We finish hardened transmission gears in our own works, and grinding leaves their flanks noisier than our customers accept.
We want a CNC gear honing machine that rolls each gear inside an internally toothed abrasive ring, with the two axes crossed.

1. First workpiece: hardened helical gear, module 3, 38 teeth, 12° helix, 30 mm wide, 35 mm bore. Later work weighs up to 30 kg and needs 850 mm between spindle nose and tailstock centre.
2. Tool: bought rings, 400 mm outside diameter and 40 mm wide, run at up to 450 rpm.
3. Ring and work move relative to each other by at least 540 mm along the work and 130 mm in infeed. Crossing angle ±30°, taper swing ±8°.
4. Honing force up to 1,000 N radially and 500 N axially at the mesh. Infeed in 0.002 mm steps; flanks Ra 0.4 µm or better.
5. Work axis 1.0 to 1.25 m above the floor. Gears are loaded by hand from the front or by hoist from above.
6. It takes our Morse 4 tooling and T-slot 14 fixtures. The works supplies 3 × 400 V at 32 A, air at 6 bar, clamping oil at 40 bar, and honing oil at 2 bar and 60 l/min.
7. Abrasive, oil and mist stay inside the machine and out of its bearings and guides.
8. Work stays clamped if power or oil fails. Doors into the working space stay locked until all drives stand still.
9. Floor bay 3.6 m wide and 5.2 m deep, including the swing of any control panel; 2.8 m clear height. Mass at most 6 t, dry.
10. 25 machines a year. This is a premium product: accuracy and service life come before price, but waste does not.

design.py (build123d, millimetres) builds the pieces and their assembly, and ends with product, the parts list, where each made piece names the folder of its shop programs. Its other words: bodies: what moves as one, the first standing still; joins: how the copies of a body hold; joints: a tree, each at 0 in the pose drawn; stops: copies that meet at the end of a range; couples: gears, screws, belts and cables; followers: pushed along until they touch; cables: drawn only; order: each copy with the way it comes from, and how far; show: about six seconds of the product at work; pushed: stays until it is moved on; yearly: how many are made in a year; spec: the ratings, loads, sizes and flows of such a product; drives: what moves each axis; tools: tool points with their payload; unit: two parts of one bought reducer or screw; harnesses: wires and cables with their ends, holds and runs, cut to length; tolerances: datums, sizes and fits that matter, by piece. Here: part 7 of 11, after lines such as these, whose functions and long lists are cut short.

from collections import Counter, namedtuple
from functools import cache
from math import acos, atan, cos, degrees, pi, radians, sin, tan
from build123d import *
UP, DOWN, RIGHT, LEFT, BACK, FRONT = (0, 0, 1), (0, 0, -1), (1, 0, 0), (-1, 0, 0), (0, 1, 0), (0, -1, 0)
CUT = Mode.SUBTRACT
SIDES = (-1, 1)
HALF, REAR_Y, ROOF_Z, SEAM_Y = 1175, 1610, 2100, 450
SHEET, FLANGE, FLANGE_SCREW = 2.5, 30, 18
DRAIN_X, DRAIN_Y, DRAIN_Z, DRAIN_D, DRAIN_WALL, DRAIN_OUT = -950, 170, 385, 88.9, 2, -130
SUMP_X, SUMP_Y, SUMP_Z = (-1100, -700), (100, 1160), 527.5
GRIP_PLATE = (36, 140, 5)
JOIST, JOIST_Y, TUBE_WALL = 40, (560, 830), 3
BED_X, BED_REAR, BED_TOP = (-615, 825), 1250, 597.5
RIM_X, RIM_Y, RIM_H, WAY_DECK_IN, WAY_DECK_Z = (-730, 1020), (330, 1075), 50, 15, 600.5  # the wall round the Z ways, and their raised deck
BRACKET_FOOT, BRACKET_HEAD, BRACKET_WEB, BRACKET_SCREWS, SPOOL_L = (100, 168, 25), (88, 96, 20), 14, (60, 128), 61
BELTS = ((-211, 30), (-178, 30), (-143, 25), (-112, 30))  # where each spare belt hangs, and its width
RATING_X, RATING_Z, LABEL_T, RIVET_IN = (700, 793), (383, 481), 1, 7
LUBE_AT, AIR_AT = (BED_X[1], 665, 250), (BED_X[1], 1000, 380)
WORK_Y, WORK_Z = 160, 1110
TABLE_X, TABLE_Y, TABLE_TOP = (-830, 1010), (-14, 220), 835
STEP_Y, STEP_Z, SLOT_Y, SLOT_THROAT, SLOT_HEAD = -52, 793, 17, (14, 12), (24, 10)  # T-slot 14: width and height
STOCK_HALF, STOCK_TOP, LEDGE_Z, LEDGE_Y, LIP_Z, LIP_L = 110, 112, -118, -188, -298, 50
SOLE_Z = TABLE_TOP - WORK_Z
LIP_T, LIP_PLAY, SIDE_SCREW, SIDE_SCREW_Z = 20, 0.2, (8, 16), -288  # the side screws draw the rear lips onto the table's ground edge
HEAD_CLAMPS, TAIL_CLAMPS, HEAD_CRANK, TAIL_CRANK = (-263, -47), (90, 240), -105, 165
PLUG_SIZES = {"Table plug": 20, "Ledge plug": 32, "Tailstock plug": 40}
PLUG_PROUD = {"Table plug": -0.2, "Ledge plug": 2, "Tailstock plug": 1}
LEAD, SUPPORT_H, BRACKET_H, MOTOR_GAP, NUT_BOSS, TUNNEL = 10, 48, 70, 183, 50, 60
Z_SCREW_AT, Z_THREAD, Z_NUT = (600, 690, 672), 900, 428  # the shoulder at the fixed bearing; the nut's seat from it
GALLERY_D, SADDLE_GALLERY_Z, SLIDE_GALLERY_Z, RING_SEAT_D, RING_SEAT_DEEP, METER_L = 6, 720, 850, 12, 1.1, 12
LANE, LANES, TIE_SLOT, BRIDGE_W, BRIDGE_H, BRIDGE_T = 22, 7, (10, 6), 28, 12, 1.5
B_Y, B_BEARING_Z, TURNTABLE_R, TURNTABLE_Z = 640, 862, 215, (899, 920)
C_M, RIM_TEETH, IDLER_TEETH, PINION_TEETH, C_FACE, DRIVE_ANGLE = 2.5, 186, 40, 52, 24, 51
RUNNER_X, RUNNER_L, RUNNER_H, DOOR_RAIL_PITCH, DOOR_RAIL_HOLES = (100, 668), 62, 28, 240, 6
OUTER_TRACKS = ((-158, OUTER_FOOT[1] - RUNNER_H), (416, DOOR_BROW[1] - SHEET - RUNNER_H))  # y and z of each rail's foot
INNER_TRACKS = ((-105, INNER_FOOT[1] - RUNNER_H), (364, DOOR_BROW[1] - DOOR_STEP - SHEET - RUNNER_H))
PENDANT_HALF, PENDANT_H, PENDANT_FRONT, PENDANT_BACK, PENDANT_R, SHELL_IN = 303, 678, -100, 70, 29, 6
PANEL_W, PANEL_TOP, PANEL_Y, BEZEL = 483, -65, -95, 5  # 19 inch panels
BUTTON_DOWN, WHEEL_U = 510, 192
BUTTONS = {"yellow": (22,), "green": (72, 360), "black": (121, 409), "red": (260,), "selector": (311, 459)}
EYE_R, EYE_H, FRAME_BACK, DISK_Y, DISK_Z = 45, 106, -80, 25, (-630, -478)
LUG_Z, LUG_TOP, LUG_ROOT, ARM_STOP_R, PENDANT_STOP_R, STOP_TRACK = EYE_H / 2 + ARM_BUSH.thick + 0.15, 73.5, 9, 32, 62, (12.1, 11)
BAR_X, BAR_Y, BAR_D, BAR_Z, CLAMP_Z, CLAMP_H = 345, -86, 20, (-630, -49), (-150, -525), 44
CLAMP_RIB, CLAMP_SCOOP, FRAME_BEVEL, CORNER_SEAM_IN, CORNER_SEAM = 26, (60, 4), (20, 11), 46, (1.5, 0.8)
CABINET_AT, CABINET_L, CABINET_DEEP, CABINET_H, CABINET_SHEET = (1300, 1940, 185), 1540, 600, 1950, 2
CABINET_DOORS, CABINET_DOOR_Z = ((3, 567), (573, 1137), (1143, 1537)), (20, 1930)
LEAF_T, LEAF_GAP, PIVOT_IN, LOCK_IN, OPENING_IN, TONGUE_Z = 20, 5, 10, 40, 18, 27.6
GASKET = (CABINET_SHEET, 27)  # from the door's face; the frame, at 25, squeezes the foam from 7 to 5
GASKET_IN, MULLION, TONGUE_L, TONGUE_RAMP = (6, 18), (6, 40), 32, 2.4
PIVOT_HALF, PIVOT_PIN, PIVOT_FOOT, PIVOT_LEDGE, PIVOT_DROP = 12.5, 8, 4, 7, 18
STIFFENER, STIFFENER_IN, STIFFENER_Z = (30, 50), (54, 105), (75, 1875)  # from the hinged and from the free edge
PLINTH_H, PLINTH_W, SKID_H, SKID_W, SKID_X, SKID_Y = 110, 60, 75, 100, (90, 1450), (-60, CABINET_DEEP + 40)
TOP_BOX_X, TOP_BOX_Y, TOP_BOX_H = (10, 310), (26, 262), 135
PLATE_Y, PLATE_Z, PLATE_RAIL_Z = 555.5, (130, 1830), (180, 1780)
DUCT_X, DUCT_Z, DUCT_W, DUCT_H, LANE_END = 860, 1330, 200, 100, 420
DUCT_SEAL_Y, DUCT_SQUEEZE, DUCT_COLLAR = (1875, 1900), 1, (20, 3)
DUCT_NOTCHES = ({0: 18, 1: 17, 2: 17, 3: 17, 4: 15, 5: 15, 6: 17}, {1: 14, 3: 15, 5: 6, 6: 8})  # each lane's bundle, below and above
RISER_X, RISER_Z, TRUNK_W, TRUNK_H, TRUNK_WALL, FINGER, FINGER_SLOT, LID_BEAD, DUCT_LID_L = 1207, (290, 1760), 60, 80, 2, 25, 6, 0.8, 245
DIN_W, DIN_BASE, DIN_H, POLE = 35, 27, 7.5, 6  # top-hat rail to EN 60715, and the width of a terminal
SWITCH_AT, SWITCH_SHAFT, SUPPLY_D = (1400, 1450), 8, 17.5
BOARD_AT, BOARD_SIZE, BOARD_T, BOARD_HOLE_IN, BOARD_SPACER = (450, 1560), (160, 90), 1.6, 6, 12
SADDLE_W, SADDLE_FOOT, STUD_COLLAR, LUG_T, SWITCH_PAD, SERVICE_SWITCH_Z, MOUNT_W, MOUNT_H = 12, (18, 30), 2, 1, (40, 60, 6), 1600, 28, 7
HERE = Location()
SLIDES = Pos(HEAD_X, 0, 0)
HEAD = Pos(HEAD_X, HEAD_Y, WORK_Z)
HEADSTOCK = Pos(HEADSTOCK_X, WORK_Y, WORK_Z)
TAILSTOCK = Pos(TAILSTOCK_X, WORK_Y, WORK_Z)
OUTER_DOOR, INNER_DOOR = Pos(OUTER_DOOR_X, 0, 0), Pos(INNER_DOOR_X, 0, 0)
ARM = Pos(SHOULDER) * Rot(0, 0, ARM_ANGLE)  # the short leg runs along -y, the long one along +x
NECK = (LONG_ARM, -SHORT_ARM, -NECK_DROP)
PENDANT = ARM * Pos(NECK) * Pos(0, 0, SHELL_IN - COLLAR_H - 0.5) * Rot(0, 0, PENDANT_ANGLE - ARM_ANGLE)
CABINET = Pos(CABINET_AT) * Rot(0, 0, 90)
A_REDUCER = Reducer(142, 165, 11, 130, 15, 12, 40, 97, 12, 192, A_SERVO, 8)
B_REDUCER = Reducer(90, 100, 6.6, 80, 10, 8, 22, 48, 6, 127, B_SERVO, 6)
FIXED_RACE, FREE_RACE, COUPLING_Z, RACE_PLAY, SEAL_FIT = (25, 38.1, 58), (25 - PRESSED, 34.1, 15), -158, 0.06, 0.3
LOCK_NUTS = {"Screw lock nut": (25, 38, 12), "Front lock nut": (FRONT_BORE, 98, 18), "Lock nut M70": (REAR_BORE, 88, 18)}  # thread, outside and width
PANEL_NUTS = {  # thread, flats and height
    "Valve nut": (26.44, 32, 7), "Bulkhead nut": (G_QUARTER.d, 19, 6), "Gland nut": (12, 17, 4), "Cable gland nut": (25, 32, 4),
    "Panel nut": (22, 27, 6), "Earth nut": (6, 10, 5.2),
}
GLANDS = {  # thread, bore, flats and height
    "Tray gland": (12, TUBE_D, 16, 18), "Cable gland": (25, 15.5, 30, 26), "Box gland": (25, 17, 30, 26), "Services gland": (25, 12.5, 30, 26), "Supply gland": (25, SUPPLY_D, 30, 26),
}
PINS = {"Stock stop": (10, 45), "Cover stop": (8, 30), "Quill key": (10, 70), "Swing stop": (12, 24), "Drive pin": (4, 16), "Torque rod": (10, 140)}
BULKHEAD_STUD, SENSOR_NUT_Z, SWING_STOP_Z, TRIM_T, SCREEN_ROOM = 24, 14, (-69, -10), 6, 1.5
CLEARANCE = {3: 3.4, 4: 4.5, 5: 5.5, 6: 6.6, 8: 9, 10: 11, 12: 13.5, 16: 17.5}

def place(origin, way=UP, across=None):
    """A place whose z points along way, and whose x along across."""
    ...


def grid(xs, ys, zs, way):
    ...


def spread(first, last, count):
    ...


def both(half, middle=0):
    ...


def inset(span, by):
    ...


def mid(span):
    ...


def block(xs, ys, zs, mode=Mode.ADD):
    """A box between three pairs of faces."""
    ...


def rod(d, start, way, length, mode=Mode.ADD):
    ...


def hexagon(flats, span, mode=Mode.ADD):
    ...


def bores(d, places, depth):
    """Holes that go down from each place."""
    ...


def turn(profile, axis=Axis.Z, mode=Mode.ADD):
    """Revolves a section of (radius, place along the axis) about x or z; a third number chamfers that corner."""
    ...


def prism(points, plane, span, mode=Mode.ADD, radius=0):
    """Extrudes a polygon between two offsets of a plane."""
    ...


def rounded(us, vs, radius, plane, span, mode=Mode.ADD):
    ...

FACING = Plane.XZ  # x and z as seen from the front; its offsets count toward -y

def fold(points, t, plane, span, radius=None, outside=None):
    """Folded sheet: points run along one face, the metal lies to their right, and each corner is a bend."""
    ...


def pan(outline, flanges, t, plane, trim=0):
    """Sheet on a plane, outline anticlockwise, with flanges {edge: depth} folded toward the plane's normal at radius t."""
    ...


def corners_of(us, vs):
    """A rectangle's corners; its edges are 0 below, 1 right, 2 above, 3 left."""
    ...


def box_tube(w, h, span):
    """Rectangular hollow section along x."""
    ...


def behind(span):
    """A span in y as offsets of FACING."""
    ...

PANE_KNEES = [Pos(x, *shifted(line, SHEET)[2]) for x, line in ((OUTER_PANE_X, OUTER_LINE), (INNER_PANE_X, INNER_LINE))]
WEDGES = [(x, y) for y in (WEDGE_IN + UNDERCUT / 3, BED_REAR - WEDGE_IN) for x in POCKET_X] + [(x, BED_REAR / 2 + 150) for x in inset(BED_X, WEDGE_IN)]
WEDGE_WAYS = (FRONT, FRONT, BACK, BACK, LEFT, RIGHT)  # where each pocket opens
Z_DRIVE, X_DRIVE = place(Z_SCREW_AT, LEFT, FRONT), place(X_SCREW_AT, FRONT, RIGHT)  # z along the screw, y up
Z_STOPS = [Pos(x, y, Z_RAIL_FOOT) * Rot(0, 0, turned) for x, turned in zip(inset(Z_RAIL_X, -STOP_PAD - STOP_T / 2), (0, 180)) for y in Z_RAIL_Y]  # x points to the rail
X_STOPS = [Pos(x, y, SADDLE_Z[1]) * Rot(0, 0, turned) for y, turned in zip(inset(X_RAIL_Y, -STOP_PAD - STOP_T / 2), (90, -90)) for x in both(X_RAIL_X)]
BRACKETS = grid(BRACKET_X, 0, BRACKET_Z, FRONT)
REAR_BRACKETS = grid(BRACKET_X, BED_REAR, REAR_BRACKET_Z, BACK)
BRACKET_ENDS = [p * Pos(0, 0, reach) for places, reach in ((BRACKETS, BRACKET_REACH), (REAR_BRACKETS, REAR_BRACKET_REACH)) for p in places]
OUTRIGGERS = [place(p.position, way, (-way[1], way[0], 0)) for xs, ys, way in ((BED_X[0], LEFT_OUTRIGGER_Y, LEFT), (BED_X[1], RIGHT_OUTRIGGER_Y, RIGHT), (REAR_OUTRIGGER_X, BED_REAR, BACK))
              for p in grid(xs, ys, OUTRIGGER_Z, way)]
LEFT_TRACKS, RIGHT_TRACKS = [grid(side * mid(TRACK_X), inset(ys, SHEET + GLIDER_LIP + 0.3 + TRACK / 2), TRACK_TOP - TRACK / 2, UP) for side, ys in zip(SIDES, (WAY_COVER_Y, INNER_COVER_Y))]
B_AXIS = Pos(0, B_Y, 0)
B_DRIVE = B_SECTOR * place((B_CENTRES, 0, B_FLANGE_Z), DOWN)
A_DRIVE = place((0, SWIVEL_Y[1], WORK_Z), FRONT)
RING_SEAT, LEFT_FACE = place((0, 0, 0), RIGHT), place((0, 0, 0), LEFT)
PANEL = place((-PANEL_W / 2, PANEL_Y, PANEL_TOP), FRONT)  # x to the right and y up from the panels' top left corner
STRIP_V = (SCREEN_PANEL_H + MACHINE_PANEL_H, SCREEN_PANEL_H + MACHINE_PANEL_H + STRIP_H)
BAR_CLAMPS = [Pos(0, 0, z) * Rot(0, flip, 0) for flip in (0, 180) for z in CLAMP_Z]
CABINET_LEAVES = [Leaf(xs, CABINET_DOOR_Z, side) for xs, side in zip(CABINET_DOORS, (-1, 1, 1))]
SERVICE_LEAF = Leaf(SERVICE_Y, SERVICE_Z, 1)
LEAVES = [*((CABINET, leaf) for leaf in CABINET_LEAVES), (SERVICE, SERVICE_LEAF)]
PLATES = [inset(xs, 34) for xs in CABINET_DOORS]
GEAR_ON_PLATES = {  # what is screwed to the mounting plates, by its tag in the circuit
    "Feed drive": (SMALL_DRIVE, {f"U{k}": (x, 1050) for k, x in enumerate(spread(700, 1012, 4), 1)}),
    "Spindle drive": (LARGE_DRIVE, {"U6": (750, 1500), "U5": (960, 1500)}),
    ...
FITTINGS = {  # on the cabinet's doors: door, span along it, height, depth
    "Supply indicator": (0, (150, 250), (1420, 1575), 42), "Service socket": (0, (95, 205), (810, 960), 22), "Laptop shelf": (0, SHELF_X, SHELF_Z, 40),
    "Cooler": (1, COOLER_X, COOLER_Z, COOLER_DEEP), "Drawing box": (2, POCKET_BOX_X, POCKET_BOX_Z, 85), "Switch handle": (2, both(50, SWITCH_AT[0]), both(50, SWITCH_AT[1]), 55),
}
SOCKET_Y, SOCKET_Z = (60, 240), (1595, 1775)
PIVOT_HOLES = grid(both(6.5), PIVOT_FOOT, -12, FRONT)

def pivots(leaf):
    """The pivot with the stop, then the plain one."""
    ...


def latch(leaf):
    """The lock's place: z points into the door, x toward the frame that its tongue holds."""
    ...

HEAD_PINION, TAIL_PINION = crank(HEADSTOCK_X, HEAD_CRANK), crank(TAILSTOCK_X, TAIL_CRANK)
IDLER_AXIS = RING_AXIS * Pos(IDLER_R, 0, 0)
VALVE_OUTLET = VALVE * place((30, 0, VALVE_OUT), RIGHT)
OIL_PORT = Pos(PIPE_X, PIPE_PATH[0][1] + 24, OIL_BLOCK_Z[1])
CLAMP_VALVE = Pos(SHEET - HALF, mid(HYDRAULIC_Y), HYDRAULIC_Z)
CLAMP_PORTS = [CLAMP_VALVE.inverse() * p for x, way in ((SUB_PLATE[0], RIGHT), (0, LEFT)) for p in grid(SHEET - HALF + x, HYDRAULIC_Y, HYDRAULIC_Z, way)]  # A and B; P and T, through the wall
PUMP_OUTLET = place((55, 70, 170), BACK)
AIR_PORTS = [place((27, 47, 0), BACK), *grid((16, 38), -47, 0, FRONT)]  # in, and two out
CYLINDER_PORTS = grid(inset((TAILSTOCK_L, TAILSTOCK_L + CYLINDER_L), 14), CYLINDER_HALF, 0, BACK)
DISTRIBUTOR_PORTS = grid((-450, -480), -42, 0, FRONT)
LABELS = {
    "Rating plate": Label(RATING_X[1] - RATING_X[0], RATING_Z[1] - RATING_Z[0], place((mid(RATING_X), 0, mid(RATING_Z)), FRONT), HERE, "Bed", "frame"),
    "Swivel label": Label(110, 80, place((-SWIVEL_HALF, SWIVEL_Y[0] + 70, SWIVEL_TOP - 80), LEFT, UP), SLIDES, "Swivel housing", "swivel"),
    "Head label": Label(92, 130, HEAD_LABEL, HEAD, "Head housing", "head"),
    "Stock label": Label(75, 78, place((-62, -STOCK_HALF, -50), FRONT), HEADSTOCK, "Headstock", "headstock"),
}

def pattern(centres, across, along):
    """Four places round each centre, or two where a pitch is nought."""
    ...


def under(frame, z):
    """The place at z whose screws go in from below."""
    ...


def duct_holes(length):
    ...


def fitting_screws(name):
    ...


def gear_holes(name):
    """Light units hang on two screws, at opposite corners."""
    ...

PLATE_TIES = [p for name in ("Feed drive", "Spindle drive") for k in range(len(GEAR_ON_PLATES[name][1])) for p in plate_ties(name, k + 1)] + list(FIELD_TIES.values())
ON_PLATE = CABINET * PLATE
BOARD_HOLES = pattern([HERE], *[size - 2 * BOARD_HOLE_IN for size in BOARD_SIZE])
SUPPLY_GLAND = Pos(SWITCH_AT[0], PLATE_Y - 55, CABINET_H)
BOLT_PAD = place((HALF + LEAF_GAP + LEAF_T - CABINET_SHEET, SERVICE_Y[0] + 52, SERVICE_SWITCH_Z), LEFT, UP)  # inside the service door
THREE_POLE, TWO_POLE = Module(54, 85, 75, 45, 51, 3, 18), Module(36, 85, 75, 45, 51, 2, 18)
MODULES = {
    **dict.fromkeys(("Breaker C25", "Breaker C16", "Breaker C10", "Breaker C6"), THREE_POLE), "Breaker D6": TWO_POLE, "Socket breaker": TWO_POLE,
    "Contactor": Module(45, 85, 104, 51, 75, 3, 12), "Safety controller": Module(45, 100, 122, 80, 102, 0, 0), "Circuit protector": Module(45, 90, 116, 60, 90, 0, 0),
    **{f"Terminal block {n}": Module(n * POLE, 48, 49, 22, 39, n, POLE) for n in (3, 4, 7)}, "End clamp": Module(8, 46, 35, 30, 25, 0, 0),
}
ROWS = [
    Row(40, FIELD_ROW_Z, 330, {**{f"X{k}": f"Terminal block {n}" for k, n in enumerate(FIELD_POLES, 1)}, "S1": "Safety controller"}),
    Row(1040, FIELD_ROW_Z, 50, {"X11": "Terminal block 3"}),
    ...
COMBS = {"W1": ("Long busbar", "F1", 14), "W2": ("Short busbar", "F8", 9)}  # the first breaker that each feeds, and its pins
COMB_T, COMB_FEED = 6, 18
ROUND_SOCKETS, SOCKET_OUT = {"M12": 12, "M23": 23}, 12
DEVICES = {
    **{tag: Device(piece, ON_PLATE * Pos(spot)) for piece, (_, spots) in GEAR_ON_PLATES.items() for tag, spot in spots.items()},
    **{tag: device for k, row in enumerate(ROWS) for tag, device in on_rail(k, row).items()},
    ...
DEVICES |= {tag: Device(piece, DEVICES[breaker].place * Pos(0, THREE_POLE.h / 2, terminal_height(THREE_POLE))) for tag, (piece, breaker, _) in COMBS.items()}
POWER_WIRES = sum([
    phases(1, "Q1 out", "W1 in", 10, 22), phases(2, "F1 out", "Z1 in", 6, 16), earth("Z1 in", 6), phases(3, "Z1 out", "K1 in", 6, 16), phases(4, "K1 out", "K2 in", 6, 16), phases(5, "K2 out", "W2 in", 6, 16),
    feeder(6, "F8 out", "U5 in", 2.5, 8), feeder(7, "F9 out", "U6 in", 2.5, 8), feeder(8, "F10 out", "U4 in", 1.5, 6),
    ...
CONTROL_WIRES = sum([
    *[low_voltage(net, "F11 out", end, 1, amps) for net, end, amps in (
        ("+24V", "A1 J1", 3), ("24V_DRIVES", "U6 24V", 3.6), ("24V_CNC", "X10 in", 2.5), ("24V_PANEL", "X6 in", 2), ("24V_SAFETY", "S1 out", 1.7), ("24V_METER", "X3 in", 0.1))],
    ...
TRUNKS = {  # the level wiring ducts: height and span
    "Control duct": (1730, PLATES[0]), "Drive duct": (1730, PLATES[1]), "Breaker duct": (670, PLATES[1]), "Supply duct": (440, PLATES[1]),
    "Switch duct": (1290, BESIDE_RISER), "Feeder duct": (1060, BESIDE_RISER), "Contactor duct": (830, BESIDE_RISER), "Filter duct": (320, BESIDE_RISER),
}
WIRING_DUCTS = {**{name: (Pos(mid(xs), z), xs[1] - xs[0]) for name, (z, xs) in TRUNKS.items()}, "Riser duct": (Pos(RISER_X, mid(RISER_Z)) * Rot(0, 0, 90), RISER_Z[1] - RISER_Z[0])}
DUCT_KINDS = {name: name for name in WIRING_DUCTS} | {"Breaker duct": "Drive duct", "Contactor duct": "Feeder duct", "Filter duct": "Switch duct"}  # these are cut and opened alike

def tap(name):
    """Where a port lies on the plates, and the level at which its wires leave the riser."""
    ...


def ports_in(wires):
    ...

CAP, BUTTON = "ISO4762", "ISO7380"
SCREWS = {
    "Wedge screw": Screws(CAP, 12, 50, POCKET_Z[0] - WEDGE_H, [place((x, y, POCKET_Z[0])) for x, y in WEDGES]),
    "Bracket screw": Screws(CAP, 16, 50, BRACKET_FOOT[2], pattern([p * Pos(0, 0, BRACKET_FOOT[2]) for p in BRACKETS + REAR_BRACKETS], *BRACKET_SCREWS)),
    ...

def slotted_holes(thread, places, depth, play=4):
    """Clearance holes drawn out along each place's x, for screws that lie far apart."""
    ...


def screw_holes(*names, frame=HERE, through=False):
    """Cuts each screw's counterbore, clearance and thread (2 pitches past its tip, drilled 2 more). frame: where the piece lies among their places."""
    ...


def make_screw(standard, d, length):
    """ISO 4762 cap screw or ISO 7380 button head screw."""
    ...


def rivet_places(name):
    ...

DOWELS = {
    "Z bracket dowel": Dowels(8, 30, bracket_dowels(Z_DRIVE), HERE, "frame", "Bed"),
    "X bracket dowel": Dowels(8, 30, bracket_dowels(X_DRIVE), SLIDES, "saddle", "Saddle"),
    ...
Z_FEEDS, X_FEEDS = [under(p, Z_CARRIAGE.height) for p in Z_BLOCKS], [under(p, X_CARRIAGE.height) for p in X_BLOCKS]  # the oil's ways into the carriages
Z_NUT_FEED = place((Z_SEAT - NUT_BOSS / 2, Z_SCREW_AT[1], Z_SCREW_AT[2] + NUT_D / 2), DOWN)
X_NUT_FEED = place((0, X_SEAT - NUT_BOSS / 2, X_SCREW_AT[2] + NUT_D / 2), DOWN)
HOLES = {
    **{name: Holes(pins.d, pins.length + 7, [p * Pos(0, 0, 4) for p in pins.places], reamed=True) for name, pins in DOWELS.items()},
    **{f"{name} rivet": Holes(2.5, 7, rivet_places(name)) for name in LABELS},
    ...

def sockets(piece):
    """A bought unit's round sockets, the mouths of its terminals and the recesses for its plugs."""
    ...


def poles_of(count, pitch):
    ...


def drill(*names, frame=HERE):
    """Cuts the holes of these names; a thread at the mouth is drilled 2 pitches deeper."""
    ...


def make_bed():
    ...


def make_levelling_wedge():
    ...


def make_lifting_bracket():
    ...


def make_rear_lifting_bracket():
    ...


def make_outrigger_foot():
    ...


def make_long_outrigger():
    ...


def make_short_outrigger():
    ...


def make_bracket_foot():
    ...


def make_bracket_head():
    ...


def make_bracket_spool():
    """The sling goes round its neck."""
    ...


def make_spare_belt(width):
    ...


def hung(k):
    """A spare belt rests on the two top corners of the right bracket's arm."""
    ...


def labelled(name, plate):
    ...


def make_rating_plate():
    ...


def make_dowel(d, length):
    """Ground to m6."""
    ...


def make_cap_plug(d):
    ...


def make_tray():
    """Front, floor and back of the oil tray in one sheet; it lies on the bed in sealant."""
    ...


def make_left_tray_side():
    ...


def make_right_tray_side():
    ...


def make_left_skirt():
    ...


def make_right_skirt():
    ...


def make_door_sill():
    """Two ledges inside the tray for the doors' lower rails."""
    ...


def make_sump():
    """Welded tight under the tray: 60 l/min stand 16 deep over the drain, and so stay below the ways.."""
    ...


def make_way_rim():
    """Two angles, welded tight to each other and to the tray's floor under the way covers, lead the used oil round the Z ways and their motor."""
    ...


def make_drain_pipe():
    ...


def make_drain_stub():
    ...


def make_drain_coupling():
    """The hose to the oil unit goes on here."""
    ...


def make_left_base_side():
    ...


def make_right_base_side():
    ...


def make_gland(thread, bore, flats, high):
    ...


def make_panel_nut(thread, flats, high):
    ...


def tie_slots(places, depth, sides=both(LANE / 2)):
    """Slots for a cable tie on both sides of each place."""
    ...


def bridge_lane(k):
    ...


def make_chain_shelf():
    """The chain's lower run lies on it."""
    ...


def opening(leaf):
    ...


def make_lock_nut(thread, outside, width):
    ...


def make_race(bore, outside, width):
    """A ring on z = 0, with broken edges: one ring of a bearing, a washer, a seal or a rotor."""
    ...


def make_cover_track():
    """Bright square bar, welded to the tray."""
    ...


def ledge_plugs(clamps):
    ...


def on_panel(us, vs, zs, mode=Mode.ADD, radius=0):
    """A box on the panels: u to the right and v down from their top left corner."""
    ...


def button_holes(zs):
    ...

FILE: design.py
def make_dial():
    with BuildPart() as dial:
        turn([(0, -3), (3, -3), (3, 0), (17, 0), (17, 4), (11, 6), (10, 20), (0, 21)])
    return dial.part


def make_stop_plate():
    with BuildPart() as plate:
        turn([(0, -3), (11, -3), (11, 0), (39, 0), (39, 1.5), (22, 1.5), (20, 14), (6, 14), (6, 6), (0, 6)])
    return plate.part


def make_stop_button():
    with BuildPart() as button:
        turn([(0, 6), (6.01, 6), (6.01, 14), (14, 14), (14, 26), (20, 28), (20, 40), (15, 45), (0, 46)])
    return button.part


def make_button_strip():
    with BuildPart() as strip:
        on_panel((0, PANEL_W), STRIP_V, (-BEZEL, 2 - BEZEL), radius=2)
        button_holes((-BEZEL, 0))
        screw_holes("Wheel screw", frame=PANEL)
    return strip.part


def make_legend_plate():
    with BuildPart() as plate:
        rounded(both(15), (14, 36), 1.5, Plane.XY, (0, 1))
        rod(30, (0, 0, 0), UP, 1)
        rounded(both(13), (17, 34), 1, Plane.XY, (0.6, 1), CUT)
        Hole(11.15)
    return plate.part


def make_button(kind):
    """For a 22.3 hole; its bezel stands on z = 0."""
    head = [(9, 9), (9, 14), (19, 16), (19, 22), (12, 26), (0, 27)] if kind == "yellow" else [(12, 9), (12, 7), (11, 7), (11, 10), (0, 10.5)]
    with BuildPart() as button:
        turn([(0, -48), (10, -48), (10, -20), (11, -20), (11, 0), (14.5, 0), (14.5, 8), (13.5, 9), *head])
        sockets("Button")
        if kind == "selector":
            rounded(both(3.5), both(13), 2, Plane.XY, (9, 26))
    return button.part


def make_wheel_case():
    with BuildPart() as case:
        rounded(both(38), both(36), 4, Plane.XY, (2 - BEZEL, 0))
        rod(45, (0, 0, 2 - BEZEL), DOWN, 35)
        rod(10.1, (0, 0, 0), DOWN, 25, CUT)
        bores(CLEARANCE[4], pattern([HERE], 62, 58), 3)
        sockets("Hand wheel case")
    return case.part


def make_wheel_dial():
    with BuildPart() as dial:
        turn([(0, -24.9), (5, -24.9), (5, 0.2), (30, 0.2), (30, 8), (24, 11), (23, 24), (0, 25)])
        rod(9, (0, 15, 24), UP, 12)
        with Locations((0, 0, 5)):
            with PolarLocations(30, 50):
                Box(0.6, 0.5, 6, mode=CUT)
    return dial.part


def make_bar():
    with BuildPart() as bar:
        rod(BAR_D, (0, 0, BAR_Z[0]), UP, BAR_Z[1] - BAR_Z[0])
        chamfer(bar.edges().filter_by(GeomType.CIRCLE), 1.5)
    return bar.part


def make_bar_clamp():
    """It reaches round the frame's edge; a set screw at its back holds the bar."""
    wall, edge, (front, back), end = PENDANT_HALF - SHELL_IN, PENDANT_HALF + 4, both(15, BAR_Y), BAR_X + 15
    scoop_r, scoop_deep = CLAMP_SCOOP
    with BuildPart() as clamp:
        prism([(wall, -52), (wall + 20, -52), (BAR_X - 8, back), (end, back), (end, front), (edge - 14, front), (edge - 14, front + 3), (edge, front + 9), (edge, -72), (wall, -72)], Plane.XY, both(CLAMP_H / 2))
        fillet([e for e in clamp.edges().filter_by(Axis.Z) if e.center().X > edge - 1], 5.5)
        for side in SIDES:  # two scoops leave a rib across its face
            rod(2 * scoop_r, (mid((edge - 14, end)) - 4, front + scoop_deep - scoop_r, side * CLAMP_RIB / 2), (0, 0, side), CLAMP_H, CUT)
        rod(BAR_D + 0.1, (BAR_X, BAR_Y, -CLAMP_H / 2), UP, CLAMP_H, CUT)
        drill("Bar set screw")
        screw_holes("Bar clamp screw", frame=BAR_CLAMPS[0])
    return clamp.part


def make_set_screw(d=5, length=6):
    """ISO 4026."""
    with BuildPart() as screw:
        turn([(0, -length), (d / 2, -length, 0.12 * d), (d / 2, 0), (0, 0)])
        hexagon(d / 2, (-0.48 * d, 0), CUT)
    return screw.part


def make_disk_drive():
    x = SHELL_IN - PENDANT_HALF
    with BuildPart() as drive:
        rounded(both(22, DISK_Y), DISK_Z, 2, Plane.YZ, (x - 3, x))
        block((x, x + 130), both(13, DISK_Y), inset(DISK_Z, 28))
        block((x - 3, x + 90), both(2, DISK_Y), inset(DISK_Z, 35), CUT)
        screw_holes("Disk drive screw")
        sockets("Disk drive")
    return drive.part


# ---------------------------------------------------------------- cabinet and hinged doors

FRAME_Y = LEAF_T + LEAF_GAP
CABINET_INSIDE = inset((0, CABINET_H), CABINET_SHEET)
DUCT_AT = (0, CABINET_AT[0] - DUCT_X, DUCT_Z - CABINET_AT[2])


def make_cabinet_shell():
    front = FRAME_Y + CABINET_SHEET
    with BuildPart() as shell:
        fold([(0, front), (0, CABINET_DEEP), (CABINET_L, CABINET_DEEP), (CABINET_L, front)], CABINET_SHEET, Plane.XY, CABINET_INSIDE)
        rounded(both(DUCT_W / 2 - 4, DUCT_AT[1]), both(DUCT_H / 2 - 4, DUCT_AT[2]), 6, Plane.YZ, (0, CABINET_SHEET), CUT)
        rounded(inset(SOCKET_Y, 35), inset(SOCKET_Z, 35), 6, Plane.YZ, (0, CABINET_SHEET), CUT)
        screw_holes("Socket panel screw")
        bores(5, SCREWS["End screw"].places, CABINET_SHEET)
    return shell.part


def make_cabinet_frame():
    with BuildPart() as frame:
        block((0, CABINET_L), (FRAME_Y, FRAME_Y + CABINET_SHEET), CABINET_INSIDE)
        for leaf in CABINET_LEAVES:
            rounded(*opening(leaf), 10, FACING, behind((FRAME_Y, FRAME_Y + CABINET_SHEET)), CUT)
        screw_holes("Cabinet pivot screw")
    return frame.part


def make_mullion():
    """It stiffens the frame between two doors."""
    with BuildPart() as bar:
        block(both(MULLION[0] / 2), both(MULLION[1] / 2), CABINET_DOOR_Z)
    return bar.part


def make_door_stiffener():
    """Two of these tubes keep each cabinet door flat on its gasket."""
    with BuildPart() as tube:
        box_tube(*STIFFENER, STIFFENER_Z)
    return tube.part


MULLIONS = [Pos((a[1] + b[0]) / 2, FRAME_Y + CABINET_SHEET + MULLION[1] / 2) for a, b in zip(CABINET_DOORS, CABINET_DOORS[1:])]


def make_cabinet_floor():
    with BuildPart() as floor:
        block((0, CABINET_L), (FRAME_Y, CABINET_DEEP), (0, CABINET_SHEET))
    return floor.part


def make_cabinet_roof():
    with BuildPart() as roof:
        block((0, CABINET_L), (FRAME_Y, CABINET_DEEP), (CABINET_H - CABINET_SHEET, CABINET_H))
        rod(20.5, (mid(TOP_BOX_X), mid(TOP_BOX_Y), CABINET_H), DOWN, CABINET_SHEET, CUT)
        bores(25.3, [SUPPLY_GLAND], CABINET_SHEET)
        screw_holes("Resistor screw")
    return roof.part


def plinth_tube(length):
    with BuildPart() as tube:
        box_tube(PLINTH_W, PLINTH_H, both(length / 2))
    return tube.part


def make_plinth_side():
    return plinth_tube(CABINET_L - 2 * PLINTH_W)


def make_plinth_end():
    return plinth_tube(CABINET_DEEP - FRAME_Y)


def make_skid():
    with BuildPart() as skid:
        block(both(SKID_W / 2), SKID_Y, (0, SKID_H))
    return skid.part


def make_plate_rail():
    with BuildPart() as tube:
        box_tube(JOIST, JOIST, (6, CABINET_L - 6))
        screw_holes("Mounting plate screw", frame=PLATE_RAILS[0])
    return tube.part


PLATE_RAILS = [Pos(0, CABINET_DEEP - CABINET_SHEET - JOIST / 2, z) for z in PLATE_RAIL_Z]


def mounting_plate(k):
    with BuildPart() as plate:
        rounded(PLATES[k], PLATE_Z, 5, FACING, behind((PLATE_Y, PLATE_Y + SHEET)))
        screw_holes("Mounting plate screw", "Control gear screw", "Hat rail screw", "Duct screw")
        drill("Board spacer")
        tie_slots(PLATE_TIES, SHEET)
    return plate.part


def make_control_plate():
    return mounting_plate(0)


def make_drive_plate():
    return mounting_plate(1)


def make_mains_plate():
    return mounting_plate(2)


def make_control_gear(name):
    """A case on a back plate."""
    unit = GEAR_ON_PLATES[name][0]
    xs, ys = both(unit.w / 2), both(unit.upright / 2 - 7)
    with BuildPart() as case:
        block(xs, both(unit.h / 2), (0, 4))
        if name == "Transformer":
            block(xs, ys, (4, unit.deep - 40))
            rounded(inset(xs, 34), inset(ys, 22), 14, Plane.XY, (4, unit.deep))
        else:
            block(xs, ys, (4, unit.deep))
            chamfer(case.faces().sort_by(Axis.Z)[-1].edges(), 3)
        if name in ("Feed drive", "Spindle drive", "Control unit", "Power supply"):
            with Locations(*grid(xs, spread(*inset(ys, 20), 8), 45, UP)):  # vents
                Box(4, 5, 60, mode=CUT)
        if name == "Main switch":
            rod(40, (0, 0, unit.deep), UP, 15)
            block(both(SWITCH_SHAFT / 2), both(SWITCH_SHAFT / 2), (unit.deep, PLATE_Y + 14))  # its shaft, to the handle on the door
            chamfer(case.faces().sort_by(Axis.Z)[-1].edges(), 2)
        bores(CLEARANCE[5], gear_holes(name), 4)
        sockets(name)
    return case.part


def make_hat_rail(length):
    """Top-hat rail 35 x 7.5 to EN 60715."""
    half = [(DIN_BASE / 2, 0), (DIN_BASE / 2, DIN_H - 1), (DIN_W / 2, DIN_H - 1), (DIN_W / 2, DIN_H), (DIN_BASE / 2 - 1, DIN_H), (DIN_BASE / 2 - 1, 1)]
    with BuildPart() as rail:
        prism(half + [(-y, z) for y, z in half[::-1]], Plane.YZ, (0, length))
        bores(CLEARANCE[5], grid(inset((0, length), 12), 0, 1, UP), 1)
    return rail.part


def make_module(name):
    """Its lips snap over the flanges of the top-hat rail, whose foot lies on z = 0."""
    unit = MODULES[name]
    xs, poles = both(unit.w / 2), poles_of(unit.poles, unit.pitch)
    with BuildPart() as module:
        block(xs, both(unit.h / 2), (2, unit.shoulder))
        block(xs, both(unit.nose / 2), (unit.shoulder, unit.deep))
        block(xs, both(DIN_W / 2 - 0.7), (2, DIN_H), CUT)
        block(xs, both(DIN_W / 2 + 0.05), (DIN_H - 1.05, DIN_H), CUT)
        if poles:  # the terminals' screws
            bores(min(0.6 * unit.pitch, 7), grid(poles, both((unit.h + unit.nose) / 4), unit.shoulder, UP), 6)
        if unit in (THREE_POLE, TWO_POLE):  # the toggle
            block(inset(xs, 4), (2, 10), (unit.deep, unit.deep + 9))
        sockets(name)
    return module.part


def make_busbar(tag):
    """An insulated three-phase comb with a feed terminal."""
    pins, pitch = COMBS[tag][2], THREE_POLE.pitch
    with BuildPart() as comb:
        block((-1.5 * pitch, (pins - 1.5) * pitch), (0, COMB_T), both(10))
        block(both(1.5 * pitch), (0, COMB_FEED), both(10))
        for k in range(pins):
            rod(6, ((k - 1) * pitch, 0, 0), FRONT, 9)
        sockets(COMBS[tag][0])
    return comb.part

def duct_windows(name):
    """Where wires leave a duct: the place along it, the side and the width."""
    taps = [tap(port) for port in ports_in(POWER_WIRES + CONTROL_WIRES)]
    if name not in TRUNKS:
        return [(t.level - mid(RISER_Z), -t.side, max(TRUNK_W, t.wide * (t.level == t.z))) for t in taps]
    level, xs = TRUNKS[name]
    return [(t.x - mid(xs), 1 if t.z > level else -1, t.wide) for t in taps if t.level == level and xs[0] < t.x < xs[1]]


def make_wiring_duct(name):
    """Slotted duct, cut to length, with its fingers broken out where wires leave."""
    length, windows, half = WIRING_DUCTS[name][1], [gap for duct, kind in DUCT_KINDS.items() if kind == name for gap in duct_windows(duct)], TRUNK_W / 2
    with BuildPart() as finger:
        prism([(half - TRUNK_WALL, 8), (half, 8), (half, TRUNK_H - 3), (half + LID_BEAD, TRUNK_H - 3), (half, TRUNK_H), (half - TRUNK_WALL, TRUNK_H)], Plane.YZ, both((FINGER - FINGER_SLOT) / 2))
    fingers = [Pos(x, 0) * Rot(0, 0, 90 - 90 * side) for x in poles_of(int(length // FINGER), FINGER) for side in SIDES
               if not any(side == open_side and abs(x - at) < (wide + FINGER) / 2 for at, open_side, wide in windows)]
    with BuildPart() as duct:
        block(both(length / 2), both(half), (0, 8))
        block(both(length / 2), both(half - TRUNK_WALL), (TRUNK_WALL, 8), CUT)
        with Locations(*fingers):
            add(finger.part)
        slotted_holes(5, grid(duct_holes(length), 0, TRUNK_WALL, UP), TRUNK_WALL)
    return duct.part


def make_duct_lid():
    """One length of lid."""
    wall, bead = TRUNK_W / 2, TRUNK_W / 2 + LID_BEAD
    half = [(bead, TRUNK_H), (bead, TRUNK_H - 3), (wall + 0.2, TRUNK_H - 3), (bead, TRUNK_H - 6), (bead + 1.5, TRUNK_H - 6), (bead + 1.5, TRUNK_H + 1.5)]
    with BuildPart() as lid:
        prism(half + [(-y, z) for y, z in half[::-1]], Plane.YZ, both(DUCT_LID_L / 2 - 0.5))
    return lid.part


def make_interface_board():
    """Five relays with fuses for the 24 V loads, and two sensor inputs."""
    with BuildPart() as board:
        rounded(both(BOARD_SIZE[0] / 2), both(BOARD_SIZE[1] / 2), 0, Plane.XY, (0, BOARD_T))
        bores(4.3, [p * Pos(0, 0, BOARD_T) for p in BOARD_HOLES], BOARD_T)
    return board.part


def make_board_spacer():
    """M4, male and female."""
    with BuildPart() as spacer:
        hexagon(7, (0, BOARD_SPACER))
        rod(4, (0, 0, 0), DOWN, 6)
        bores(4, [Pos(0, 0, BOARD_SPACER)], 8)
    return spacer.part


def make_tie_saddle():
    """A strap for one cable tie, with two feet for spot welds."""
    heel = BRIDGE_W / 2 + BRIDGE_T + 1
    half = [(BRIDGE_W / 2, BRIDGE_H), (BRIDGE_W / 2, BRIDGE_T), (heel, BRIDGE_T)]
    with BuildPart() as saddle:
        fold([(-x, z) for x, z in half[::-1]] + half, BRIDGE_T, FACING, both(SADDLE_W / 2))
        for side in SIDES:
            block((side * heel, side * (heel + SADDLE_FOOT[0])), both(SADDLE_FOOT[1] / 2), (0, BRIDGE_T))
    return saddle.part


def make_tie_mount():
    """Self-adhesive."""
    with BuildPart() as mount:
        rounded(both(MOUNT_W / 2), both(MOUNT_W / 2), 2, Plane.XY, (0, 2))
        block(both(7), both(4), (2, MOUNT_H))
        block(both(4), both(4), (2, MOUNT_H - 2), CUT)
    return mount.part


def make_earth_stud():
    """M6 welding stud with a collar, which is kept free of paint."""
    with BuildPart() as stud:
        turn([(0, 0), (10, 0), (10, STUD_COLLAR), (3, STUD_COLLAR), (3, 14, 0.5), (0, 14)])
    return stud.part


def make_switch_pad():
    """Takes the screws of the service door's locking bolt."""
    wide, long, thick = SWITCH_PAD
    with BuildPart() as pad:
        rounded(both(long / 2), both(wide / 2), 3, Plane.XY, (0, thick))
        screw_holes("Service bolt screw", frame=BOLT_PAD, through=True)
    return pad.part


def pivot_seats(leaf):
    return [pivot * Pos(0, 0, 6) for pivot in pivots(leaf)]


def hinged_door(leaf, *fittings):
    with BuildPart() as door:
        pan(corners_of(leaf.zs, leaf.xs), {k: LEAF_T - 2 * CABINET_SHEET * (k in (0, 2)) for k in range(4)}, CABINET_SHEET, Plane.ZX)
        bores(PIVOT_PIN + 0.2, pivot_seats(leaf), 6)
        bores(22.3, [latch(leaf) * Pos(0, 0, CABINET_SHEET)], CABINET_SHEET)
        for name in fittings:
            _, xs, zs, _ = FITTINGS[name]
            if name not in ("Laptop shelf", "Drawing box"):
                rounded(inset(xs, 28), inset(zs, 28), 5, FACING, (-CABINET_SHEET, 0), CUT)
            if name == "Cooler":
                slotted_holes(5, [p * Rot(0, 0, 90) for p in fitting_screws(name)], CABINET_SHEET)
            else:
                screw_holes(f"{name} screw")
    return door.part


def fittings_of(k):
    return [name for name, (door, *_) in FITTINGS.items() if door == k]


def make_control_door():
    return hinged_door(CABINET_LEAVES[0], *fittings_of(0))


def make_drive_door():
    return hinged_door(CABINET_LEAVES[1], *fittings_of(1))


def make_mains_door():
    return hinged_door(CABINET_LEAVES[2], *fittings_of(2))


def make_service_door():
    return hinged_door(SERVICE_LEAF)


def make_gasket(leaf):
    """A hard foot with foam on it, inside a door's flanges, drawn as thick as it is before the door shuts."""
    with BuildPart() as gasket:
        for by, radius, mode in zip(GASKET_IN, (22, 10), (Mode.ADD, CUT)):
            rounded(inset(leaf.xs, by), inset(leaf.zs, by), radius, FACING, behind(GASKET), mode)
    return gasket.part


def pivot(stop):
    """An angle on the frame with a pin for the door's flange; the stop holds the door at a right angle."""
    xs, nose = (-14 if stop else -PIVOT_HALF, PIVOT_HALF), -22 if stop else -7
    with BuildPart() as hinge:
        block(xs, (PIVOT_FOOT, FRAME_Y - PIVOT_IN), (-PIVOT_DROP, 0))
        block(xs, (nose, PIVOT_FOOT), (-PIVOT_LEDGE, 0))
        rod(PIVOT_PIN, (0, 0, 0), UP, 5)
        if stop:
            block((xs[0], -PIVOT_IN), (nose, nose + 10), (0, 8))
        bores(CLEARANCE[5], PIVOT_HOLES, FRAME_Y - PIVOT_IN - PIVOT_FOOT)
    return hinge.part


def make_pivot():
    return pivot(False)


def make_stop_pivot():
    return pivot(True)


def make_lock_housing():
    """Quarter-turn lock; z points into the door."""
    with BuildPart() as housing:
        turn([(8.05, -5), (13, -5), (14, 0), (11, 0), (11, LEAF_T + 4), (5.55, LEAF_T + 4), (5.55, 3), (8.05, 3)])
    return housing.part


def make_grip_plate():
    """The black shield round the service door's lock, with a hollow for the fingers."""
    wide, long, thick = GRIP_PLATE
    with BuildPart() as plate:
        rounded(both(wide / 2), (wide / 2 - long, wide / 2), 6, Plane.XY, (0, thick))
        rounded(both(wide / 2 - 6), (wide - long, -wide), 4, Plane.XY, (1.5, thick), CUT)
        bores(28.4, [Pos(0, 0, thick)], thick)
    return plate.part


def make_lock_insert():
    with BuildPart() as insert:
        turn([(0, -1), (8, -1), (8, 2.95), (5.5, 2.95), (5.5, TONGUE_Z), (0, TONGUE_Z)])
        block(both(3.5), both(3.5), (-5, TONGUE_Z + 2.8))
        rod(5, (0, 0, TONGUE_Z + 2.8), DOWN, 14, CUT)
    return insert.part


def make_lock_tongue():
    with BuildPart() as tongue:
        rounded((-10, TONGUE_L), both(9), 4, Plane.XY, (TONGUE_Z, TONGUE_Z + 3))
        block(both(3.53), both(3.53), (TONGUE_Z, TONGUE_Z + 3), CUT)
        for side in SIDES:  # ramps that draw the door onto its gasket
            prism([(side * 2, TONGUE_Z), (side * 9, TONGUE_Z), (side * 9, TONGUE_Z + TONGUE_RAMP)], Plane.YZ, (12, TONGUE_L), CUT)
        prism([(TONGUE_L - 6, TONGUE_Z), (TONGUE_L, TONGUE_Z), (TONGUE_L, TONGUE_Z + TONGUE_RAMP)], FACING, both(9), CUT)
    return tongue.part


def louvres(places, width):
    with Locations(*places):
        Box(width, 9, 10, mode=CUT)


def make_fitting(name):
    """What is screwed to the cabinet's doors from inside."""
    _, xs, zs, deep = FITTINGS[name]
    with BuildPart() as unit:
        block(xs, (-deep, 0), zs)
        chamfer(unit.faces().sort_by(Axis.Y)[0].edges(), 12 if name == "Cooler" else 4)
        if name == "Cooler":
            for low, high in ((60, 280), (340, 560), (960, 1190), (1250, 1480)):
                louvres(grid(both(70, mid(xs)), -deep, spread(zs[0] + low, zs[0] + high, 11), FRONT), 110)
            block(xs, (-deep, 3 - deep), (zs[0] + 700, zs[0] + 790), CUT)
        elif name == "Drawing box":
            block(inset(xs, 6), (6 - deep, -16), (zs[0] + 6, zs[1]), CUT)
        elif name == "Switch handle":
            block(both(12, mid(xs)), (-deep - 25, -deep), inset(zs, 8))
            block(both(SWITCH_SHAFT + 2, mid(xs)), (-20, 0), both(SWITCH_SHAFT / 2 + 0.2, mid(zs)), CUT)  # it takes the shaft as the door shuts
        else:
            block(inset(xs, 14), (-deep, 1.5 - deep), inset(zs, 14), CUT)
        screw_holes(f"{name} screw")
        sockets(name)
    return unit.part


def make_brake_resistor():
    top = CABINET_H + TOP_BOX_H
    rows = spread(CABINET_H + 25, top - 25, 5)
    with BuildPart() as box:
        block(TOP_BOX_X, TOP_BOX_Y, (CABINET_H, top))
        louvres(grid(TOP_BOX_X[0], both(58, mid(TOP_BOX_Y)), rows, LEFT) + grid(both(70, mid(TOP_BOX_X)), TOP_BOX_Y[0], rows, FRONT), 50)
        rod(20, (mid(TOP_BOX_X), mid(TOP_BOX_Y), CABINET_H), DOWN, SOCKET_OUT)  # its gland
        screw_holes("Resistor screw")
    return box.part


def make_socket_panel():
    with BuildPart() as panel:
        rounded(SOCKET_Y, SOCKET_Z, 3, Plane.YZ, (-10, 0))
        rounded(inset(SOCKET_Y, 8), inset(SOCKET_Z, 8), 6, Plane.YZ, (-40, -10))
        sockets("Socket panel")
        screw_holes("Socket panel screw")
    return panel.part


def make_cable_duct():
    """From the cabinet's end through the rear wall."""
    with BuildPart() as duct:
        box_tube(DUCT_W, DUCT_H, (REAR_Y - 20 - CABINET_AT[1], 0))
    return duct.part


def make_duct_seal():
    """Foam that keeps oil mist out of the cabinet."""
    wide, high = DUCT_W / 2 - TUBE_WALL, DUCT_H / 2 - TUBE_WALL
    with BuildPart() as seal:
        block(both(wide + DUCT_SQUEEZE, DUCT_X), DUCT_SEAL_Y, both(high + DUCT_SQUEEZE, DUCT_Z))
        with BuildSketch(FACING.offset(-DUCT_SEAL_Y[1])):
            for side, lanes in zip(SIDES, DUCT_NOTCHES):
                for lane, d in lanes.items():
                    with Locations((DUCT_X - side * bridge_lane(lane).position.Y, DUCT_Z + side * (high - BRIDGE_H - d / 2))):
                        Circle(d / 2)
                        Rectangle(DUCT_SQUEEZE, DUCT_H, align=(Align.CENTER, Align.MIN if side > 0 else Align.MAX))
        extrude(amount=DUCT_SEAL_Y[1] - DUCT_SEAL_Y[0], mode=CUT)
    return seal.part


def make_duct_collar():
    """Glued inside the rear wall, it closes the gap round the duct."""
    lap, thick = DUCT_COLLAR
    with BuildPart() as collar:
        rounded(both(DUCT_W / 2 + lap), both(DUCT_H / 2 + lap), lap / 2, Plane.XY, (0, thick))
        rounded(both(DUCT_W / 2 - SEAL_FIT), both(DUCT_H / 2 - SEAL_FIT), 2 * TUBE_WALL, Plane.XY, (0, thick), CUT)
    return collar.part


def at(frame, places, part):
    return [frame * p * part for p in places]


def within(frame, places):
    return [frame * p for p in places]


def raised(places, z):
    return [p * Pos(0, 0, z) for p in places]


def on_spindle(*xs, way=RIGHT):
    return [HEADSTOCK * place((x, 0, 0), way) for x in xs]


PANELS = PENDANT * PANEL
PENDANT_MOUNT = PANELS * place((PANEL_W / 2, -150, -55), DOWN, FRONT)
LOCKS = [frame * latch(leaf) for frame, leaf in LEAVES]
B_MOTOR, A_MOTOR = B_DRIVE * Pos(0, 0, -B_REDUCER.length) * Rot(0, 0, -90), A_DRIVE * Pos(0, 0, -A_REDUCER.length)
B_RACE = B_AXIS * Pos(0, 0, B_BEARING_Z)
FEEDS = (Z_DRIVE, SLIDES * X_DRIVE)
FEED_MOTORS = [p * Pos(0, 0, -MOTOR_GAP) * Rot(0, 0, turned) for p, turned in zip(FEEDS, (90, 0))]
FREE_END = Z_DRIVE * Pos(0, 0, Z_THREAD + 7.5)
OIL_UNIONS = [VALVE_OUTLET, HEAD * OIL_PORT]
HOSE_UNIONS = [*(HEADSTOCK * p for p in HOLES["Manifold inlet"].places + DISTRIBUTOR_PORTS), Pos(AIR_AT) * AIR_PORTS[0], *within(HEADSTOCK, HOLES["Jacket port"].places), *within(CLAMP_VALVE, CLAMP_PORTS)]
TUBE_UNIONS = [Pos(LUBE_AT) * PUMP_OUTLET, *(SLIDES * p for p in HOLES["Saddle gallery"].places + HOLES["Slide gallery"].places[1:]),
               *(Pos(AIR_AT) * p for p in AIR_PORTS[1:]), *(TAILSTOCK * p for p in CYLINDER_PORTS), SLIDES * HOLES["Slide cross way"].places[0]]
GEAR_FEED, GEAR_VENT = within(HEAD, HOLES["Gear feed"].places)
GEAR_DRAIN, GEAR_OVERFLOW = within(HEAD, HOLES["Gear drain"].places)
SCREW_PLUGS = [*within(SLIDES, HOLES["Saddle cross way"].places + HOLES["Slide gallery"].places[:1]), GEAR_DRAIN]
SIDE_SCREWS = [stock * p * Pos(0, 0, LEDGE_Y + WORK_Y - TABLE_Y[0] + SIDE_SCREW[1]) for stock, name in ((HEADSTOCK, "Head"), (TAILSTOCK, "Tail")) for p in HOLES[f"{name} side screw"].places]
OUTRIGGER_TUBES = [place(p.position, UP, Plane(p).z_dir) for p in OUTRIGGERS]
STIFFENERS = [CABINET * place((x, CABINET_SHEET + STIFFENER[1] / 2, 0), BACK, UP) for leaf in CABINET_LEAVES
              for x in (leaf.xs[leaf.side > 0] - leaf.side * STIFFENER_IN[0], leaf.xs[leaf.side < 0] + leaf.side * STIFFENER_IN[1])]
RAIL_STOPS = Z_STOPS + within(SLIDES, X_STOPS)
HEAD_FACES, IDLER_SEAT = within(HEAD, (LEFT_FACE, RING_SEAT)), HEAD * IDLER_AXIS * Pos(0, 0, -C_FACE / 2)
IN_SLOT, CRANKS = Pos(0, SLOT_Y - WORK_Y, SOLE_Z), [HEADSTOCK * HEAD_PINION, TAILSTOCK * TAIL_PINION]
SLOT_BARS = [HEADSTOCK * IN_SLOT * Pos(HEAD_CLAMPS[1], 0), TAILSTOCK * IN_SLOT * Pos(TAIL_CLAMPS[1], 0)]
DUCT_LIDS = [(name, spot * Pos(x, 0)) for name, (spot, length) in WIRING_DUCTS.items() for x in poles_of(int(length // DUCT_LID_L), DUCT_LID_L)]
LEDGE_PLUGS = within(HEADSTOCK, ledge_plugs(HEAD_CLAMPS)) + within(TAILSTOCK, ledge_plugs(TAIL_CLAMPS))
DOOR_RUNNERS = [door * Pos(x, *track) for door, tracks in ((OUTER_DOOR, OUTER_TRACKS), (INNER_DOOR, INNER_TRACKS)) for track in tracks for x in RUNNER_X]
DOOR_PANES = [door * knee for door, knee in zip((OUTER_DOOR, INNER_DOOR), PANE_KNEES)]
SWING_STOPS = [ARM * Pos(0, -ARM_STOP_R, SWING_STOP_Z[0]), ARM * Pos(NECK) * Pos(PENDANT_STOP_R, 0, SWING_STOP_Z[1])]
METERS = [p * Pos(0, 0, -RING_SEAT_DEEP) for p in (*Z_FEEDS, Z_NUT_FEED, *X_FEEDS, X_NUT_FEED)]


# Screws, nuts, dowels and rivets are one piece for each size; its copies are numbered through its uses.
Fasteners = namedtuple("Fasteners", "piece places body")
CLINCH_NUTS = {name.replace("screw", "nut"): s for name, s in SCREWS.items() if s.clinch}


def screw_name(standard, d, length):
    return f"{'Cap' if standard == CAP else 'Button'} screw M{d}x{length}"


FASTENERS = {
    **{name: Fasteners(screw_name(*s[:3]), [s.frame * p for p in s.places], s.body) for name, s in SCREWS.items()},
    **{name: Fasteners(f"Clinch nut M{s.d}", [under(s.frame * p, -s.grip - s.clinch) for p in s.places], s.body) for name, s in CLINCH_NUTS.items()},
    **{name: Fasteners(f"Dowel {pins.d}x{pins.length}", [pins.frame * p * Pos(0, 0, -pins.length) for p in pins.places], pins.body) for name, pins in DOWELS.items()},
    **{name: Fasteners("Dowel {}x{}".format(*PINS[name]), raised(within(frame, HOLES[name].places), -HOLES[name].depth), "frame") for name, frame in (("Stock stop", HERE), ("Cover stop", RIGHT_TRACKS[0]))},
    **{f"{name} rivet": Fasteners("Label rivet", [plate.frame * p * Pos(0, 0, LABEL_T) for p in rivet_places(name)], plate.body) for name, plate in LABELS.items()},
}


def fastened(piece, part):
    return [p * part for use in FASTENERS.values() if use.piece == piece for p in use.places]


def screwed(*size):
    return fastened(screw_name(*size), make_screw(*size))


def spare_belts(width):
    return at(HERE, [hung(k) for k, (_, wide) in enumerate(BELTS) if wide == width], make_spare_belt(width))


def glands(name, places):
    return at(HERE, places, make_gland(*GLANDS[name]))


def back_nuts(name, places):
    """The nuts behind the sheet that these fittings stand on."""
    return at(HERE, [under(p, -SHEET) for p in places], make_panel_nut(*PANEL_NUTS[name]))


def lock_nuts(name, places):
    return at(HERE, places, make_lock_nut(*LOCK_NUTS[name]))


def plugs(name, places):
    return at(HERE, raised(places, PLUG_PROUD[name]), make_cap_plug(PLUG_SIZES[name]))


def pins(name, frame=HERE):
    """Pins that stand on the floors of their holes."""
    return at(frame, raised(HOLES[name].places, -HOLES[name].depth), make_dowel(*PINS[name]))


def inner_rings(races, places):
    return at(HERE, places, make_race(races.bore, races.split - RACE_PLAY, races.width))


def outer_rings(races, places):
    return at(HERE, places, make_race(races.split, races.outside, races.width))


def buttons(kind):
    return at(PANELS, [Pos(u, -BUTTON_DOWN, 3 - BEZEL) for u in BUTTONS[kind]], make_button(kind))


def devices(piece, part):
    return [device.place * part for device in DEVICES.values() if device.piece == piece]


def control_gear(name):
    return devices(name, make_control_gear(name))


def modules(name):
    return devices(name, make_module(name))


def hat_rails(length):
    return at(ON_PLATE, [Pos(row.x, row.z) for row in ROWS if row.rail == length], make_hat_rail(length))


def wiring_ducts(name):
    return at(ON_PLATE, [WIRING_DUCTS[duct][0] for duct, kind in DUCT_KINDS.items() if kind == name], make_wiring_duct(name))


def welded_on(table, part, above=0):
    return [spot * Pos(0, 0, above) * part for _, spot in table.values()]


if __name__ == "__main__":
    assembly = Compound(children=[
        *at(HERE, [place((*spot, 0), UP, (-way[1], way[0], 0)) for spot, way in zip(WEDGES, WEDGE_WAYS)], make_levelling_wedge()),  # Levelling wedge
        HERE * make_bed(),  # Bed-1
        *at(HERE, BRACKETS + REAR_BRACKETS, make_bracket_foot()),  # Bracket foot
        *at(HERE, BRACKETS, make_lifting_bracket()),  # Lifting bracket
        *at(HERE, REAR_BRACKETS, make_rear_lifting_bracket()),  # Rear lifting bracket
        *at(HERE, BRACKET_ENDS, make_bracket_head()),  # Bracket head
        *at(HERE, raised(BRACKET_ENDS, BRACKET_HEAD[2]), make_bracket_spool()),  # Bracket spool
        *at(HERE, OUTRIGGERS, make_outrigger_foot()),  # Outrigger foot
        *at(HERE, OUTRIGGER_TUBES[:2], make_long_outrigger()),  # Long outrigger
        *at(HERE, OUTRIGGER_TUBES[2:], make_short_outrigger()),  # Short outrigger
        *spare_belts(BELTS[0][1]),  # Black spare belt
        *spare_belts(BELTS[2][1]),  # Grey spare belt
        labelled("Rating plate", make_rating_plate()),  # Rating plate-1
        HERE * make_tray(),  # Tray-1
        HERE * make_left_tray_side(),  # Left tray side-1
        HERE * make_right_tray_side(),  # Right tray side-1
        HERE * make_left_skirt(),  # Left skirt-1
        HERE * make_right_skirt(),  # Right skirt-1
        HERE * make_door_sill(),  # Door sill-1
        HERE * make_chain_shelf(),  # Chain shelf-1
        *at(HERE, LEFT_TRACKS + RIGHT_TRACKS, make_cover_track()),  # Cover track
        HERE * make_sump(),  # Sump-1

        *at(Pos(0, mid(RIM_Y), BED_TOP + SHEET + RIM_H / 2), [HERE, Rot(180, 0, 0)], make_way_rim()),  # Way rim
        place((DRAIN_X, DRAIN_Y, SUMP_Z), RIGHT, DOWN) * make_drain_stub(),  # Drain stub-1
        place((DRAIN_X, DRAIN_OUT, DRAIN_Z), LEFT, BACK) * make_drain_pipe(),  # Drain pipe-1
        place((DRAIN_X, DRAIN_OUT, DRAIN_Z), FRONT) * make_drain_coupling(),  # Drain coupling-1
        HERE * make_left_base_side(),  # Left base side-1
        HERE * make_right_base_side(),  # Right base side-1
